Hi, plumbers keep asking us for a shut-off they can still reach once the pipe is insulated or boxed in. I'd like us to make a long-neck ball valve for 1/2 in copper tube, for hot and cold drinking water up to 80 °C. They solder it in with a torch as one unit, without taking it apart. The tube is 15.9 mm outside and up to 14.5 mm inside, and the open valve mustn't be narrower than that. Solder sockets follow ASME B16.22: 15.93 to 16.03 mm bore, at least 12.7 mm deep. Metal in the water must be lead-free to NSF/ANSI 372. Rating is 41 bar (600 psi) cold, and the shell has to hold 1.5 times that.

The lining or insulation can come out to 60 mm from the pipe centre, with a 25 mm hole for the neck. In front of it I want 20 mm of finger room behind the handle, nothing standing out more than 40 mm, and nothing swinging wider than 50 mm from the centre of the hole. It should go from shut to open in 90 degrees, give or take 3, with a firm stop at each end, and stay where it's put. Two fingers should do it, so 3 N m at most, but it must survive someone heaving on it with 8 N m, and a 150 N knock on the handle along the pipe. If the stem weeps, the plumber must be able to cure it from the front without opening the wall. The stem must not shoot out under pressure, even with its seal taken out. The pipe carries the valve, so keep it under 350 g.

We'd sell about 60,000 a year, and it has to cost us no more than €7 to make. We're a brass fittings shop with two people on the assembly bench, and we have no dip-coating line.

## Design

**What the wall and the plumber ask for**

All heights below are from the pipe centre. The lining ends at 60 mm, so the handle and everything a spanner must reach lie beyond that. The load cases are:

- 41 bar working and 62 bar shell test.
- 8 N m on the handle, against a stop or a stuck ball.
- 150 N along the pipe at handle height.
- A soldering torch at both ends of the assembled valve.

Two people have 2 × 480 min × 220 days / 60,000 = 3.5 minutes per valve. Nothing can be shimmed or adjusted to fit, apart from the stem seal.

**1. Put the stem seal in front of the lining**

- One option is a short stem fitted from inside the body, sealed there and coupled to a rod. It is safe against blow-out, but the seal would sit near the body, behind the lining.
- A neck forged in one piece with the body brings the seal forward. The stem is then 83 mm long and cannot enter through the 25 mm ball chamber. It would have to go in from the front, with only the packing nut to hold it against 4.1 MPa × 78.5 mm² = 322 N.
- I split the neck. The body carries it to 34.5 mm, and a screwed extension takes it to 77 mm. The stem drops in from above and the extension traps its collar. The collar is 12.7 mm across and the extension's bore 10.2 mm, an overlap of 1.25 mm a side.

The price is a wet neck, with one more joint that holds line pressure.

**2. Size the ball from its port**

The port is 15 mm. With a 24.5 mm ball and lips rounded to R0.5, the shut ball covers about 2 mm of each seat's face. A 22 mm ball with the same port and lips would not reach the seat beside its port, and would leak there.

The ball floats. Its slot lies along the pipe when shut, so pressure can push it into the downstream seat, from either direction. PTFE seats stand the soldering heat better than rubber.

**3. One end cap, run to metal**

The ball needs one opening. A cap at each end would add a second thread to seal, so the body has its own solder cup at one end and takes an M26 × 1 cap at the other. The cap stops on a metal shoulder, which fixes the two pocket floors 23 mm apart. That sets the squeeze on the seats without any adjustment.

The thinnest wall round the chamber is 1.5 mm. At 62 bar, hoop stress is 6.2 × 13.25 / 1.5 = 55 MPa.

The body steps down from 30 mm to 20.6 mm at its cup. A plain 30 mm barrel would add about 8 cm³, or 68 g, and break the mass limit.

**4. Cut the stops into the body**

A lug on the extension would end up at whatever angle the thread stops. Instead, two shoulders milled in the body's neck meet two flats under the stem's collar, so they are true to the pipe. At 8 N m each shoulder takes 8,000 / (2 × 4.02) = 995 N on 0.945 × 6 mm, which is 175 MPa.

**5. Packing that can be nipped up**

An O-ring cannot be tightened from outside. A PTFE ring sits in a box at the top of the extension, under a brass washer and a packing nut. It is turned 5.5 mm high and pressed to 4.7 mm. The nut keeps 1 mm of take-up, which is one full turn.

The extension's 18 mm hexagon starts at 71 mm, 11 mm in front of the lining. It measures 20.8 mm over its corners, so it passes the 25 mm hole.

**6. Check the neck against the knock**

The weakest section is the thread relief at the foot of the extension, 12.6 mm outside and 10.2 mm inside. The knock gives 150 N × 50.5 mm / 112 mm³ = 68 MPa.

**7. A tee handle, not a lever**

A lever has to stay inside 50 mm. Pushed at 40 mm, it needs 75 N for 3 N m, and that force also bends the pipe from about 90 mm out. Two wings take a pair of opposite forces, 3 N m / 58 mm = 52 N each, with no net push.

The strip is 3 mm steel, cranked up 7 mm. The crank gives the fingers more room, and the thin M8 nut and stem tip stay below the top of the grips. One nut releases the handle, so a lining panel can be slipped over the neck.

**Making**

- **Body, end cap, extension:** hot forged in lead-free brass C46500, then turned; the body's neck is also milled. A block that holds the body is 62 cm³ for a 9 cm³ part, which the €7 cannot carry.
- **Ball and stem:** C46500 bar, turned and milled. The ball is polished and plated.
- **Seats, packing, thrust washer:** PTFE tube, turned and parted off.
- **Packing nut:** free-cutting C360 hexagon bar. It sits above the packing and stays dry.
- **Packing washer:** blanked from C260 strip.
- **Handle:** S235 strip in a progressive die, zinc plated.
- **Grips:** TPE, both moulded on the handle in one shot, as there is no dip line.
- **Bought:** DIN 988 washer 10 × 16 × 1.2 and DIN 936 M8 thin nut.

**Assembly**

1. Lay a seat in the body, then the ball with its slot up and along the pipe.
2. Put the thrust washer on the stem and lower the stem in, set to shut. The ball is still loose, so the tang finds its slot.
3. Screw the extension home to 15 N m with a high-strength sealing locker.
4. Put the second seat in the cap and screw the cap to its shoulder with the same locker.
5. Drop in packing and washer; set the packing nut to 3 N m.
6. Test seats and shell with air.
7. Fit the handle with its grips, the washer, and the nut to 4 N m with thread locker. Check travel and torque.

**Check against the brief**

- **Sockets:** met, 16.0 mm bore and 13 mm deep at both ends.
- **Bore:** met, 15 mm, and about 14.8 mm straight through with the play at the open stop.
- **Lead-free:** met by the C46500 order for all wetted metal, at most 0.20% lead against 0.25%. This forge has no data on the grade, so die filling and cutting need proving.
- **41 bar, shell at 62 bar:** 55 MPa by calculation, against about 170 MPa yield for forged C46500; seat and joint tightness to be tested.
- **80 °C and soldering:** to be tested. The locker is rated to 230 °C, close to soldering heat, and the cap joint is 4 mm from the floor of its cup. Lead-free solder flows at about 220 to 250 °C, so this joint can overheat: it needs more distance from the cup or a hotter-rated locker. The flame must point away from the body.
- **25 mm hole:** met, 20.8 mm.
- **Finger room:** met, 22 mm (20 needed) behind the hub and 28 mm behind the flat of the wings.
- **Projection:** met, 33 of 40 mm.
- **Swing:** met, 42 of 50 mm.
- **Travel:** met, about 91 degrees with play (90 ± 3), with metal stops.
- **3 N m and staying put:** to be tested. I expect 1.5 to 3 N m; seat and packing friction do the holding.
- **8 N m:** to be tested. Pressure at the corners of the stem's flats is estimated at up to 240 MPa, which may mark the brass. That and the stops' 175 MPa exceed the yield of C46500 as forged or as soft bar: before release, enlarge the contacts or work out how far they mark, and check the twist in the stem's 5.5 mm flats.
- **150 N knock:** to be tested. It gives 68 MPa at the hub and up to 81 MPa at the top of a wing, and tightening the joint to 15 N m puts about 15,000 / (0.2 × 14) / 43 = 125 MPa on top. The plain sum, 206 MPa, is over yield: unless the shoulder is shown to relieve it, the extension's foot must be thicker or the torque lower.
- **Weep cured from the front:** met, but the handle has to come off first.
- **Stem retention:** met with the packing and its nut removed. Unscrewing the extension would free the stem. Its joint should break loose at about 25 N m, to be tested, against 3 N m on the packing nut. For repacking, shut off the pressure and hold the 18 mm hexagon.
- **350 g:** met, about 300 g.
- **€7:** not costed; pieces and bench time are still to be priced. Forgings near shape, a stamped handle, one cap and seats that need no adjustment serve it.
- **60,000 a year:** not shown. The assembly steps must be timed against the 3.5 minutes.

design.py (build123d, millimetres) builds the pieces and their assembly, and ends with product, the parts list, where each made piece names the folder of its shop programs. Its other words: bodies: what moves as one, the first standing still; joins: how the copies of a body hold; joints: a tree, each at 0 in the pose drawn; holds_by: the pair that keeps a setting, or hand, or load; stops: copies that meet at the end of a range; order: each copy with the way it comes from, and how far; show: about six seconds of the product at work; stands: false if it is held, hung or bolted down; mounted: what a wall, door or bench holds; set: formed after fitting; in_place: wound, tied or threaded where it sits; yearly: how many are made in a year; spec: the ratings, loads, sizes and flows of such a product.

FILE: design.py
"""Long-neck brass ball valve, 1/2 in, solder ends, tee handle. It is drawn shut."""
from math import radians, tan

from build123d import *


# The pipe runs along y and the stem along z; places are measured from the centre of the ball.
END = 29.5
CUP_D = 20.6
CUP_BORE, CUP_DEPTH = 16.0, 13.0  # ASME B16.22 solder cup for 1/2 in tube
PORT = 15.0  # full port
EDGE = 0.3  # small chamfers
HEX_CHAMFER = 30  # on a hexagon's corners, from the diameter of its face
PITCH, LEAD, RELIEF, RELIEF_DEPTH = 1.0, 0.6, 1.5, 0.7  # all fine threads, their chamfers and reliefs

# Body
STEP_D, BELLY_D, BARREL_D = 24.6, 28.0, 30.0
STEP_Y, BELLY_Y, BARREL_Y = (-16.0, -14.0), (-10.0, -8.0), (3.0, 4.0)  # where each cone starts and ends
BODY_FACE, BLEND = 12.5, 1.5
NECK_D, NECK_TOP = 17.0, 34.5
SEAM_W, SEAM_H = 0.6, 0.15  # the trimmed flash line
CAP_THREAD, CAP_THREAD_L = 26.0, 7.5  # M26 x 1
CHAMBER_D, CHAMBER_Y = CAP_THREAD - PITCH, -5.5
POCKET_D, POCKET_Y = 20.0, (8.0, 11.5)  # mouth and floor of each seat pocket
NECK_THREAD, NECK_THREAD_L = 14.0, 9.0  # M14 x 1, tapped deep enough for the tap's lead
NECK_MOUTH, NECK_MOUTH_L = 14.5, 1.6  # counterbore
NECK_CORE, NECK_CORE_L = NECK_THREAD - PITCH, 10.5
STOP_FLATS, STOP_DEPTH, STOP_R, STOP_PLAY = 7.0, 6.0, 1.6, 0.05  # pocket with two stop shoulders
STEM_BORE = 10.0
STOP_FLOOR = NECK_TOP - NECK_CORE_L - STOP_DEPTH

# End cap, from its shoulder; it takes a 22 mm spanner
CAP_L, CAP_FLANGE, CAP_DRAFT = END - BODY_FACE, 2.0, 2
CAP_AF, CAP_HEX_END, CAP_CORNER, CAP_TURN = 22.0, 8.5, 2.5, 15
CAP_SPIGOT, CAP_MOUTH = 6.5, 22.6

# Ball and seats
BALL_D, LIP_R = 24.5, 0.5  # the lips of the port are rounded, so that they don't shave the seats
SLOT_W, SLOT_L, SLOT_FLOOR = 5.6, 14.6, 8.3  # closed at its ends, which keeps it off the seats
SEAT_H = 3.3
SEAT_CRUSH, FREE_SEAT_D, FREE_SEAT_BORE = 0.25, 19.9, 15.1  # as turned: the dish stands forward by a tenth of the section
SPRING_BACK = 0.04  # the part of the squeeze on seats and packing that stays elastic

# Extension, from its shoulder; an 18 mm spanner tightens it to 15 N m
EXT_L, EXT_AF, EXT_HEX, EXT_FACE, EXT_TURN, JOINT_EDGE = 42.5, 18.0, 6.0, 19.0, 12, 0.2
EXT_SPIGOT, EXT_BORE = 7.0, 10.2
BOX_DEPTH, BOX_THREAD_L = 15.0, 8.5  # packing box; packing and washer lie in its plain part
EXT_TOP = NECK_TOP + EXT_L

# Packing nut, from the underside of its hexagon, and what lies under it; a 16 mm spanner sets it to 3 N m with the handle off
GLAND_AF, GLAND_HEX, GLAND_FACE, GLAND_GAP, GLAND_TURN = 16.0, 2.5, 17.6, 1.0, 22
GLAND_THREAD_L, GLAND_L, GLAND_NOSE = 6.0, 10.5, NECK_THREAD - 2 * LEAD
RING_D, RING_T, THRUST_T = 12.8, 0.8, 1.0  # packing washer and thrust washer
PACKING_H = BOX_DEPTH + GLAND_GAP - GLAND_L - RING_T
PACKING_Z = EXT_TOP - BOX_DEPTH

# Stem
TIP_D, TIP_PITCH, TIP_LEAD, FLATS = 8.0, 1.25, 0.8, 5.5  # M8 with two flats
STEM_TOP = 91.6
HANDLE_Z, STRIP_T = 82.0, 3.0  # the shoulder that the handle is clamped on; the flats drive its whole thickness
STEM_D, WAIST_D, WAIST_TOP, JOURNAL_D = 10.0, 9.0, PACKING_Z - 4, STEM_BORE - 0.05
TIP_RELIEF, TIP_ROOT, UNDERCUT_D = 1.1, 6.4, 9.5  # thread relief, and an undercut as wide over the journal
DRIVE_TOP = HANDLE_Z + STRIP_T
CONE_TOP = DRIVE_TOP + (STEM_D - TIP_D) / 2  # a 45 degree cone leads handle, packing and extension on
TANG_W, TANG_Z = SLOT_W - 0.1, (SLOT_FLOOR + 0.15, 12.3)
COLLAR_D, COLLAR_H, LUG_D, END_PLAY = 12.7, 2.0, 11.6, 0.15
COLLAR_TOP = NECK_TOP - EXT_SPIGOT - THRUST_T - END_PLAY
PILOT_TOP = COLLAR_TOP + THRUST_T  # centres the thrust washer

# Handle, from its underside
STRIP_W, SPAN, TIP_R = 19.0, 80.0, 3.0
CRANK_X, CRANK_ANGLE, RISE = 13.4, 50, 7.0  # CRANK_X: the lower bend, in the middle of the strip
BEND_R = (3.0, 4.5)  # inside the lower and the upper bend; the lower is not coined sharp
WING_X = CRANK_X + RISE / tan(radians(CRANK_ANGLE))
HOLE_PLAY = 0.15
KEY_D, KEY_X = 4.0, 31.0  # a hole in each wing keys its grip
GRIP_WALL, GRIP_FROM, GRIP_EDGE, GRIP_LIP = 1.1, 17.0, 2.0, 0.5
WASHER_D, WASHER_BORE, WASHER_T = 16.0, 10.1, 1.2  # DIN 988; it passes over the stem's cone, so it bears on the handle alone
NUT_AF, NUT_H, NUT_FACE, NUT_TURN = 13.0, 5.0, 12.5, 42  # DIN 936 M8

AXIS = BARREL_D / 2 + SEAM_H  # height of the pipe axis
TRAVEL = 90
UP = (Align.CENTER, Align.CENTER, Align.MIN)


def spigot(length):
    """(r, z) up the outside of an M14 x 1 spigot, from its tip to the shoulder at z = 0."""
    r, root = NECK_THREAD / 2, NECK_THREAD / 2 - RELIEF_DEPTH
    return [(r - LEAD, -length), (r, LEAD - length), (r, -RELIEF), (root, -RELIEF), (root, 0)]


def hexagon(across, height, bottom, top):
    """A hexagon on z = 0, its corners chamfered from the diameters of its bottom and top faces."""
    outer = 0.6 * across
    low, high = ((outer - face / 2) * tan(radians(HEX_CHAMFER)) for face in (bottom, top))
    with BuildPart() as head:
        with BuildSketch():
            RegularPolygon(across / 2, 6, major_radius=False)
        extrude(amount=height)
        with BuildSketch(Plane.XZ):
            Polygon((0, 0), (bottom / 2, 0), (outer, low), (outer, height - high), (top / 2, height), (0, height), align=None)
        revolve(axis=Axis.Z, mode=Mode.INTERSECT)
    return head.part


def ring(outside, bore, height):
    with BuildPart() as part:
        Cylinder(outside / 2, height, align=UP)
        Hole(bore / 2)
    return part.part


def cup_edge(outside, end, way):
    """(r, height) round the chamfer on the outside of a solder cup whose mouth lies at `end` and looks toward `way`."""
    r = outside / 2 - EDGE
    return [(r, end), (r + 1, end), (r + 1, end - way)][::way]


def body_form(stock):
    """The forged outside of the body; its three ends stand out by `stock`."""
    with BuildPart() as form:
        with BuildSketch() as outline:
            Polygon((0, -END - stock), (CUP_D / 2, -END - stock), (CUP_D / 2, STEP_Y[0]), (STEP_D / 2, STEP_Y[1]),
                    (STEP_D / 2, BELLY_Y[0]), (BELLY_D / 2, BELLY_Y[1]), (BELLY_D / 2, BARREL_Y[0]),
                    (BARREL_D / 2, BARREL_Y[1]), (BARREL_D / 2, BODY_FACE + stock), (0, BODY_FACE + stock), align=None)
            fillet(outline.vertices().filter_by_position(Axis.Y, STEP_Y[0], BARREL_Y[1]), BLEND)
        revolve(axis=Axis.Y)
        Cylinder(NECK_D / 2, NECK_TOP + stock, rotation=(0, 0, 90), align=UP)
        fillet(form.edges(Select.NEW), BLEND)
        with BuildSketch(Plane.YZ):  # flash line, which runs out in the blend of the neck
            add(outline.sketch, rotation=-90)
            mirror(about=Plane.XZ)
            Rectangle(NECK_D, NECK_TOP + stock, align=(Align.CENTER, Align.MIN))
            offset(amount=SEAM_H, kind=Kind.INTERSECTION)
        extrude(amount=SEAM_W / 2, both=True)
    return form.part


def stop_pocket():
    """The two corners left standing in this pocket stop the stem's flats at shut and at open."""
    shoulder = STOP_FLATS / 2 + STOP_PLAY
    with BuildSketch() as pocket:
        Circle(NECK_CORE / 2)
        with PolarLocations(0, 2, start_angle=TRAVEL), Locations((shoulder, shoulder)):
            Rectangle(NECK_CORE, NECK_CORE, align=Align.MIN, mode=Mode.SUBTRACT)
        corners = pocket.vertices().filter_by(lambda v: v.X * v.Y < -1)
        fillet(corners.sort_by_distance((0, 0, 0))[2:], STOP_R)
    return pocket.sketch


def make_body():
    with BuildPart() as body:
        add(body_form(1))
        with Locations((0, -END, NECK_TOP)):  # the three machined end faces
            Box(2 * BARREL_D, END + BODY_FACE, 2 * NECK_TOP, align=(Align.CENTER, Align.MIN, Align.MAX), mode=Mode.INTERSECT)
        with BuildSketch():  # solder cup, port, seat pocket, ball chamber and the cap's thread
            Polygon((0, -END), (CUP_BORE / 2 + EDGE, -END), (CUP_BORE / 2, EDGE - END), (CUP_BORE / 2, CUP_DEPTH - END),
                    (PORT / 2, CUP_DEPTH - END), (PORT / 2, -POCKET_Y[1]), (POCKET_D / 2, -POCKET_Y[1]), (POCKET_D / 2, -POCKET_Y[0]),
                    (CHAMBER_D / 2, CHAMBER_Y), (CHAMBER_D / 2, BODY_FACE - CAP_THREAD_L), (CAP_THREAD / 2, BODY_FACE - CAP_THREAD_L),
                    (CAP_THREAD / 2, BODY_FACE), (0, BODY_FACE), align=None)
            Polygon(*cup_edge(CUP_D, -END, -1), align=None)
        revolve(axis=Axis.Y, mode=Mode.SUBTRACT)
        with Locations((0, 0, NECK_TOP)):
            CounterBoreHole(NECK_CORE / 2, NECK_THREAD / 2, NECK_THREAD_L, NECK_CORE_L)
            Hole(NECK_MOUTH / 2, NECK_MOUTH_L)
            Hole(STEM_BORE / 2, NECK_TOP)
        with BuildSketch(Plane.XY.offset(STOP_FLOOR)):
            add(stop_pocket())
        extrude(amount=STOP_DEPTH, mode=Mode.SUBTRACT)
    return body.part


def cap_hexagon():
    """The forged spanner flats of the end cap, on its flange."""
    with BuildPart() as flats:
        with BuildSketch(Plane.XY.offset(CAP_FLANGE)):
            RegularPolygon(CAP_AF / 2, 6, major_radius=False)
        extrude(amount=CAP_HEX_END - CAP_FLANGE, taper=CAP_DRAFT)
        fillet(flats.edges().group_by(Axis.Z)[1], CAP_CORNER)
        fillet(flats.edges().group_by(Axis.Z)[-1], EDGE)
        Cylinder(BARREL_D / 2, CAP_FLANGE, align=UP)
        fillet(flats.faces().filter_by(Plane.XY).sort_by(Axis.Z)[1].inner_wires().edges(), BLEND)
    return flats.part


def cup_radius(z):
    """The outside of the cap's cup, which narrows by the forging draft."""
    return CUP_D / 2 - (z - CAP_HEX_END) * tan(radians(CAP_DRAFT))


def make_end_cap():
    r, root = CAP_THREAD / 2, CAP_THREAD / 2 - RELIEF_DEPTH
    mouth, floor = POCKET_Y[0] - BODY_FACE, POCKET_Y[1] - BODY_FACE
    with BuildPart() as cap:
        with BuildSketch(Plane.XZ):
            Polygon((0, -CAP_SPIGOT), (r - LEAD, -CAP_SPIGOT), (r, LEAD - CAP_SPIGOT), (r, -RELIEF), (root, -RELIEF), (root, 0),
                    (CUP_D / 2, 0), (CUP_D / 2, CAP_HEX_END), (cup_radius(CAP_L), CAP_L), (0, CAP_L), align=None)
        revolve(axis=Axis.Z)
        add(cap_hexagon())
        with BuildSketch(Plane.XZ):  # room for the ball, seat pocket, port and solder cup
            Polygon((0, -CAP_SPIGOT), (CAP_MOUTH / 2, -CAP_SPIGOT), (POCKET_D / 2, mouth), (POCKET_D / 2, floor), (PORT / 2, floor),
                    (PORT / 2, CAP_L - CUP_DEPTH), (CUP_BORE / 2, CAP_L - CUP_DEPTH), (CUP_BORE / 2, CAP_L - EDGE),
                    (CUP_BORE / 2 + EDGE, CAP_L), (0, CAP_L), align=None)
            Polygon(*cup_edge(2 * cup_radius(CAP_L), CAP_L, 1), align=None)
        revolve(axis=Axis.Z, mode=Mode.SUBTRACT)
    return cap.part


def make_ball():
    with BuildPart() as ball:
        with BuildSketch() as section:
            Circle(BALL_D / 2)
            split(bisect_by=Plane.XZ.offset(-PORT / 2), keep=Keep.BOTTOM)
            fillet(section.vertices().group_by(Axis.Y)[0], LIP_R)
        revolve(axis=Axis.X)
        with BuildSketch(Plane.XY.offset(SLOT_FLOOR)):  # the slot lies along the pipe when shut, so the ball can float
            SlotOverall(SLOT_L, SLOT_W, rotation=90)
        extrude(amount=BALL_D / 2, mode=Mode.SUBTRACT)
    return ball.part


def seat_ring(outside, bore, crush):
    with BuildPart() as seat:
        add(ring(outside, bore, SEAT_H))
        chamfer(seat.faces().sort_by(Axis.Z)[0].outer_wire().edges(), EDGE)
        with Locations((0, 0, POCKET_Y[1] + crush)):
            Sphere(BALL_D / 2 - SPRING_BACK, mode=Mode.SUBTRACT)
    return seat.part


def free_seat():
    """As turned, it slips into its pocket. Screwing the cap home crushes the dish on the ball, and the ring fills the pocket."""
    return seat_ring(FREE_SEAT_D, FREE_SEAT_BORE, SEAT_CRUSH)


def make_seat():
    return seat_ring(POCKET_D, PORT, 0)


def make_stem():
    journal, undercut, lug, collar, waist, shank, root, tip = (
        d / 2 for d in (JOURNAL_D, UNDERCUT_D, LUG_D, COLLAR_D, WAIST_D, STEM_D, TIP_ROOT, TIP_D))
    low, under = STOP_FLOOR - TIP_RELIEF, COLLAR_TOP - COLLAR_H
    with BuildPart() as stem:
        with BuildSketch(Plane.XZ):
            Polygon((0, TANG_Z[0]), (journal - EDGE, TANG_Z[0]), (journal, TANG_Z[0] + EDGE), (journal, low), (undercut, low),
                    (undercut, STOP_FLOOR), (lug, STOP_FLOOR), (lug, under), (collar, under), (collar, COLLAR_TOP),
                    (shank, COLLAR_TOP), (shank, PILOT_TOP), (waist, PILOT_TOP + 1), (waist, WAIST_TOP), (shank, WAIST_TOP + 1),
                    (shank, DRIVE_TOP), (tip, CONE_TOP), (root, CONE_TOP), (root, CONE_TOP + TIP_RELIEF), (tip, CONE_TOP + TIP_RELIEF),
                    (tip, STEM_TOP - TIP_LEAD), (tip - TIP_LEAD, STEM_TOP), (0, STEM_TOP), align=None)
        revolve(axis=Axis.Z)
        # Pairs of flats: the tang for the ball, the stop under the collar, the drive for the handle
        for width, angle, bottom, top in ((TANG_W, 0, *TANG_Z), (STOP_FLATS, 90, STOP_FLOOR, under), (FLATS, 90, HANDLE_Z, STEM_TOP)):
            with PolarLocations(width / 2, 2, start_angle=angle), Locations((0, 0, bottom)):
                Box(COLLAR_D, COLLAR_D, top - bottom, align=(Align.MIN, Align.CENTER, Align.MIN), mode=Mode.SUBTRACT)
    return stem.part


def make_extension():
    with BuildPart() as extension:
        with BuildSketch(Plane.XZ):
            Polygon((0, -EXT_SPIGOT), *spigot(EXT_SPIGOT), (NECK_D / 2 - JOINT_EDGE, 0), (NECK_D / 2, JOINT_EDGE),
                    (NECK_D / 2, EXT_L), (0, EXT_L), align=None)
        revolve(axis=Axis.Z)
        with Locations((0, 0, EXT_L - EXT_HEX)):
            add(hexagon(EXT_AF, EXT_HEX, NECK_D, EXT_FACE))
        with Locations((0, 0, EXT_L)):
            CounterBoreHole(NECK_CORE / 2, NECK_THREAD / 2, BOX_THREAD_L, BOX_DEPTH)
        with Locations(Location((0, 0, -EXT_SPIGOT), (180, 0, 0))):
            CounterSinkHole(EXT_BORE / 2, EXT_BORE / 2 + JOINT_EDGE, counter_sink_angle=90)
    return extension.part


def make_packing_nut():
    with BuildPart() as nut:
        with BuildSketch(Plane.XZ):
            Polygon((0, -GLAND_L), (GLAND_NOSE / 2, -GLAND_L), *spigot(GLAND_THREAD_L), (0, 0), align=None)
        revolve(axis=Axis.Z)
        add(hexagon(GLAND_AF, GLAND_HEX, GLAND_FACE, GLAND_FACE))
        Hole(EXT_BORE / 2)
    return nut.part


def make_packing():
    return ring(NECK_CORE, STEM_D - SPRING_BACK, PACKING_H + SPRING_BACK)


def free_packing():
    """As turned, it slips into the box. The packing nut shortens it by 15% until it fills the box, and GLAND_GAP is left to take up."""
    return ring(RING_D, EXT_BORE, round(make_packing().volume / ring(RING_D, EXT_BORE, 1).volume, 1))


def make_packing_washer():
    return ring(RING_D, EXT_BORE, RING_T)


def make_thrust_washer():
    return ring(RING_D, EXT_BORE, THRUST_T)


def crank_line(reach):
    """The middle of the strip, seen from its edge, from the stem to the tip of a wing."""
    low, high = STRIP_T / 2, STRIP_T / 2 + RISE
    return FilletPolyline((0, low), (CRANK_X, low), (WING_X, high), (reach, high), radius=[r + STRIP_T / 2 for r in BEND_R])


def wing(wall=0.0):
    """Half of the handle, grown by `wall`."""
    with BuildPart() as half:
        with BuildSketch(Plane.XZ):
            with BuildLine():
                add(crank_line(SPAN / 2 + wall))
            trace(line_width=STRIP_T + 2 * wall)
        extrude(amount=STRIP_W / 2 + wall, both=True)
        fillet(half.edges().filter_by(Axis.Z).group_by(Axis.X)[-1], TIP_R + wall)
    return half.part


def make_handle():
    with BuildPart() as handle:
        add(wing())
        with Locations((KEY_X, 0, RISE + STRIP_T)):
            Hole(KEY_D / 2)
        mirror(about=Plane.YZ)
        with BuildSketch():
            Circle((STEM_D + HOLE_PLAY) / 2)
            Rectangle(2 * STEM_D, FLATS + HOLE_PLAY, mode=Mode.INTERSECT)
        extrude(amount=STRIP_T, mode=Mode.SUBTRACT)
    return handle.part


def grip_form():
    with BuildPart() as form:
        add(wing(GRIP_WALL))
        fillet(form.faces().sort_by(Axis.X)[-1].edges().filter_by(Axis.Y), GRIP_EDGE)  # runs on round both rims
        split(bisect_by=Plane.YZ.offset(GRIP_FROM))
        fillet(form.faces().sort_by(Axis.X)[0].edges(), GRIP_LIP)
    return form.part


def make_grip():
    # Moulded over the wing instead of dipped, so it ends in a rounded lip and not a feather edge
    with BuildPart() as grip:
        add(grip_form())
        add(make_handle(), mode=Mode.SUBTRACT)
    return grip.part


def make_handle_washer():
    return ring(WASHER_D, WASHER_BORE, WASHER_T)


def make_handle_nut():
    with BuildPart() as nut:
        add(hexagon(NUT_AF, NUT_H, NUT_FACE, NUT_FACE))
        with Locations((0, 0, NUT_H)):
            CounterSinkHole(TIP_D / 2, TIP_D / 2 + 0.4, counter_sink_angle=90)
    return nut.part


def on_stem(z, angle=0):
    return Location((0, 0, AXIS + z), (0, 0, angle))


if __name__ == "__main__":
    seat, grip = make_seat(), make_grip()
    assembly = Compound(children=[
        on_stem(0) * make_body(),  # Body-1
        Location((0, BODY_FACE, AXIS), (-90, 0, CAP_TURN)) * make_end_cap(),  # End cap-1
        on_stem(0) * make_ball(),  # Ball-1
        Location((0, -POCKET_Y[1], AXIS), (-90, 0, 0)) * seat,  # Seat-1
        Location((0, POCKET_Y[1], AXIS), (90, 0, 0)) * seat,  # Seat-2
        on_stem(0) * make_stem(),  # Stem-1
        on_stem(COLLAR_TOP + END_PLAY) * make_thrust_washer(),  # Thrust washer-1
        on_stem(NECK_TOP, EXT_TURN) * make_extension(),  # Extension-1
        on_stem(PACKING_Z) * make_packing(),  # Packing-1
        on_stem(PACKING_Z + PACKING_H) * make_packing_washer(),  # Packing washer-1
        on_stem(EXT_TOP + GLAND_GAP, GLAND_TURN) * make_packing_nut(),  # Packing nut-1
        on_stem(HANDLE_Z) * make_handle(),  # Handle-1
        on_stem(HANDLE_Z) * grip,  # Grip-1
        on_stem(HANDLE_Z, 180) * grip,  # Grip-2
        on_stem(HANDLE_Z + STRIP_T) * make_handle_washer(),  # Handle washer-1
        on_stem(HANDLE_Z + STRIP_T + WASHER_T, NUT_TURN) * make_handle_nut(),  # Handle nut-1
    ])


def thread(male, d, start, end, pitch=PITCH):
    return {"male": male, "d": d, "pitch": pitch, "from": [0, 0, start], "to": [0, 0, end]}


# All that the water touches is ordered in lead-free brass C46500 (NSF/ANSI 372); no leaded stock may be used for it.
LEAD_FREE = "lead-free brass C46500"
FORGED, BAR_STOCK = {"material": "brass CW617N", "grade": LEAD_FREE}, {"material": "brass C260", "grade": LEAD_FREE}
ABOVE, CAP_END = [0, 0, 1], [0, 1, 0]
product = {
    "name": "Long-neck ball valve, 1/2 in, solder ends",
    "yearly": 60000,

    "pieces": {
        "Body": {"folder": "body", **FORGED, "finish": "brass", "threads": [
            {"male": False, "d": CAP_THREAD, "pitch": PITCH, "from": [0, BODY_FACE, 0], "to": [0, BODY_FACE - CAP_THREAD_L, 0]},
            thread(False, NECK_THREAD, NECK_TOP - NECK_MOUTH_L, NECK_TOP - NECK_THREAD_L)]},
        "End cap": {"folder": "end_cap", **FORGED, "finish": "brass", "threads": [thread(True, CAP_THREAD, -RELIEF, -CAP_SPIGOT)]},
        "Ball": {"folder": "ball", **BAR_STOCK, "finish": "chrome"},
        "Seat": {"folder": "seat", "material": "PTFE", "finish": "white plastic", "set": True},
        "Stem": {"folder": "stem", **BAR_STOCK, "finish": "brass", "threads": [thread(True, TIP_D, CONE_TOP + TIP_RELIEF, STEM_TOP, TIP_PITCH)]},
        "Thrust washer": {"folder": "thrust_washer", "material": "PTFE", "finish": "white plastic"},
        "Extension": {"folder": "extension", **FORGED, "finish": "brass", "threads": [
            thread(True, NECK_THREAD, -RELIEF, -EXT_SPIGOT), thread(False, NECK_THREAD, EXT_L, EXT_L - BOX_THREAD_L)]},
        "Packing": {"folder": "packing", "material": "PTFE", "finish": "white plastic", "set": True},
        "Packing washer": {"folder": "packing_washer", "material": "brass C260", "finish": "brass"},
        "Packing nut": {"folder": "packing_nut", "material": "brass C360", "finish": "brass",  # stays dry, above the packing
                        "threads": [thread(True, NECK_THREAD, -RELIEF, -GLAND_THREAD_L)]},
        "Handle": {"folder": "handle", "material": "mild steel S235", "finish": "zinc steel"},
        "Grip": {"folder": "grip", "material": "TPE", "finish": "#fdb42c plastic"},
        "Handle washer": {"bought": "DIN 988 washer 10 x 16 x 1.2", "material": "steel", "finish": "zinc steel"},
        "Handle nut": {"bought": "DIN 936 thin nut M8, 13 x 5", "material": "steel", "finish": "zinc steel",
                       "threads": [thread(False, TIP_D, NUT_H, 0, TIP_PITCH)]},
    },
    "bodies": {
        "housing": ["Body-1", "End cap-1", "Seat-1", "Seat-2", "Thrust washer-1", "Extension-1", "Packing-1", "Packing washer-1", "Packing nut-1"],
        "spindle": ["Stem-1", "Ball-1", "Handle-1", "Grip-1", "Grip-2", "Handle washer-1", "Handle nut-1"],
    },
    "joins": [
        # Both run to a metal shoulder, sealed and locked by a high-strength anaerobic for drinking water and 230 C.
        # The extension, which keeps the stem in, then breaks loose at about 25 N m, eight times the packing nut's setting.
        ["End cap-1", "Body-1", "glue"], ["Extension-1", "Body-1", "glue"],
        ["Handle nut-1", "Stem-1", "glue"],  # tightened to 4 N m with a thread locker that a spanner can undo
        ["Grip-1", "Handle-1", "overmould"], ["Grip-2", "Handle-1", "overmould"],
    ],
    "joints": [{"name": "valve", "type": "hinge", "on": "housing", "moves": "spindle", "at": [0, 0, AXIS], "axis": ABOVE,
                "range": [0, TRAVEL], "holds_by": ["Packing-1", "Stem-1"]}],  # the two seats on the ball give most of the friction
    "stops": [{"joint": "valve", "at": angle, "between": ["Stem-1", "Body-1"]} for angle in (0, TRAVEL)],
    "order": [
        {"put": ["Body-1"]},
        {"put": ["Seat-1"], "from": CAP_END, "travel": 30},
        {"put": ["Ball-1"], "from": CAP_END, "travel": 30},
        # The stem is over three times as long as the chamber is wide, so it goes in from above, and the extension traps its collar
        {"group": "stem", "steps": [{"put": ["Stem-1"]}, {"put": ["Thrust washer-1"], "from": ABOVE, "travel": 70}]},
        {"put": ["@stem"], "from": ABOVE, "travel": 30},
        {"put": ["Extension-1"], "from": ABOVE, "travel": 70},
        {"group": "cap", "steps": [{"put": ["End cap-1"]}, {"put": ["Seat-2"], "from": [0, -1, 0], "travel": 12}]},
        {"put": ["@cap"], "from": CAP_END, "travel": 12},
        {"put": ["Packing-1"], "from": ABOVE, "travel": 35},
        {"put": ["Packing washer-1"], "from": ABOVE, "travel": 30},
        {"put": ["Packing nut-1"], "from": ABOVE, "travel": 30},
        {"group": "handle", "steps": [{"put": ["Handle-1"]}, {"put": ["Grip-1", "Grip-2"], "in_place": "poured"}]},  # both moulded on in one shot
        {"put": ["@handle"], "from": ABOVE, "travel": 15},
        {"put": ["Handle washer-1"], "from": ABOVE, "travel": 15},
        {"put": ["Handle nut-1"], "from": ABOVE, "travel": 15},
    ],
    "show": [{"move": {"valve": TRAVEL}, "seconds": 2}, {"move": {"valve": TRAVEL}, "seconds": 1},
             {"move": {"valve": 0}, "seconds": 2}, {"move": {"valve": 0}, "seconds": 1}],
    "stands": False,
    "mounted": ["Body-1", "End cap-1"],  # soldered to the two pipes
    "spec": {
        "size": [SPAN + 2 * GRIP_WALL, 2 * END, None],
        "flows": [{"of": "water", "bar": 41, "in": [0, 2 - END, AXIS], "out": [0, END - 2, AXIS],
                   "open": {"valve": TRAVEL}, "shut": {"valve": 0}, "bore": 14.8}],
        "loads": [{"in": "Body-1", "bar": 41}, {"in": "End cap-1", "bar": 41}, {"in": "Extension-1", "bar": 41},
                  {"joint": "valve", "newton_metres": 8},  # a hand's full torque, on the stops or a stuck ball; it turns with under 3 N m
                  {"on": "Handle-1", "newtons": 150, "way": [0, 1, 0], "at": [0, -STRIP_W / 2, AXIS + HANDLE_Z + STRIP_T / 2]}],  # a knock
    },
}
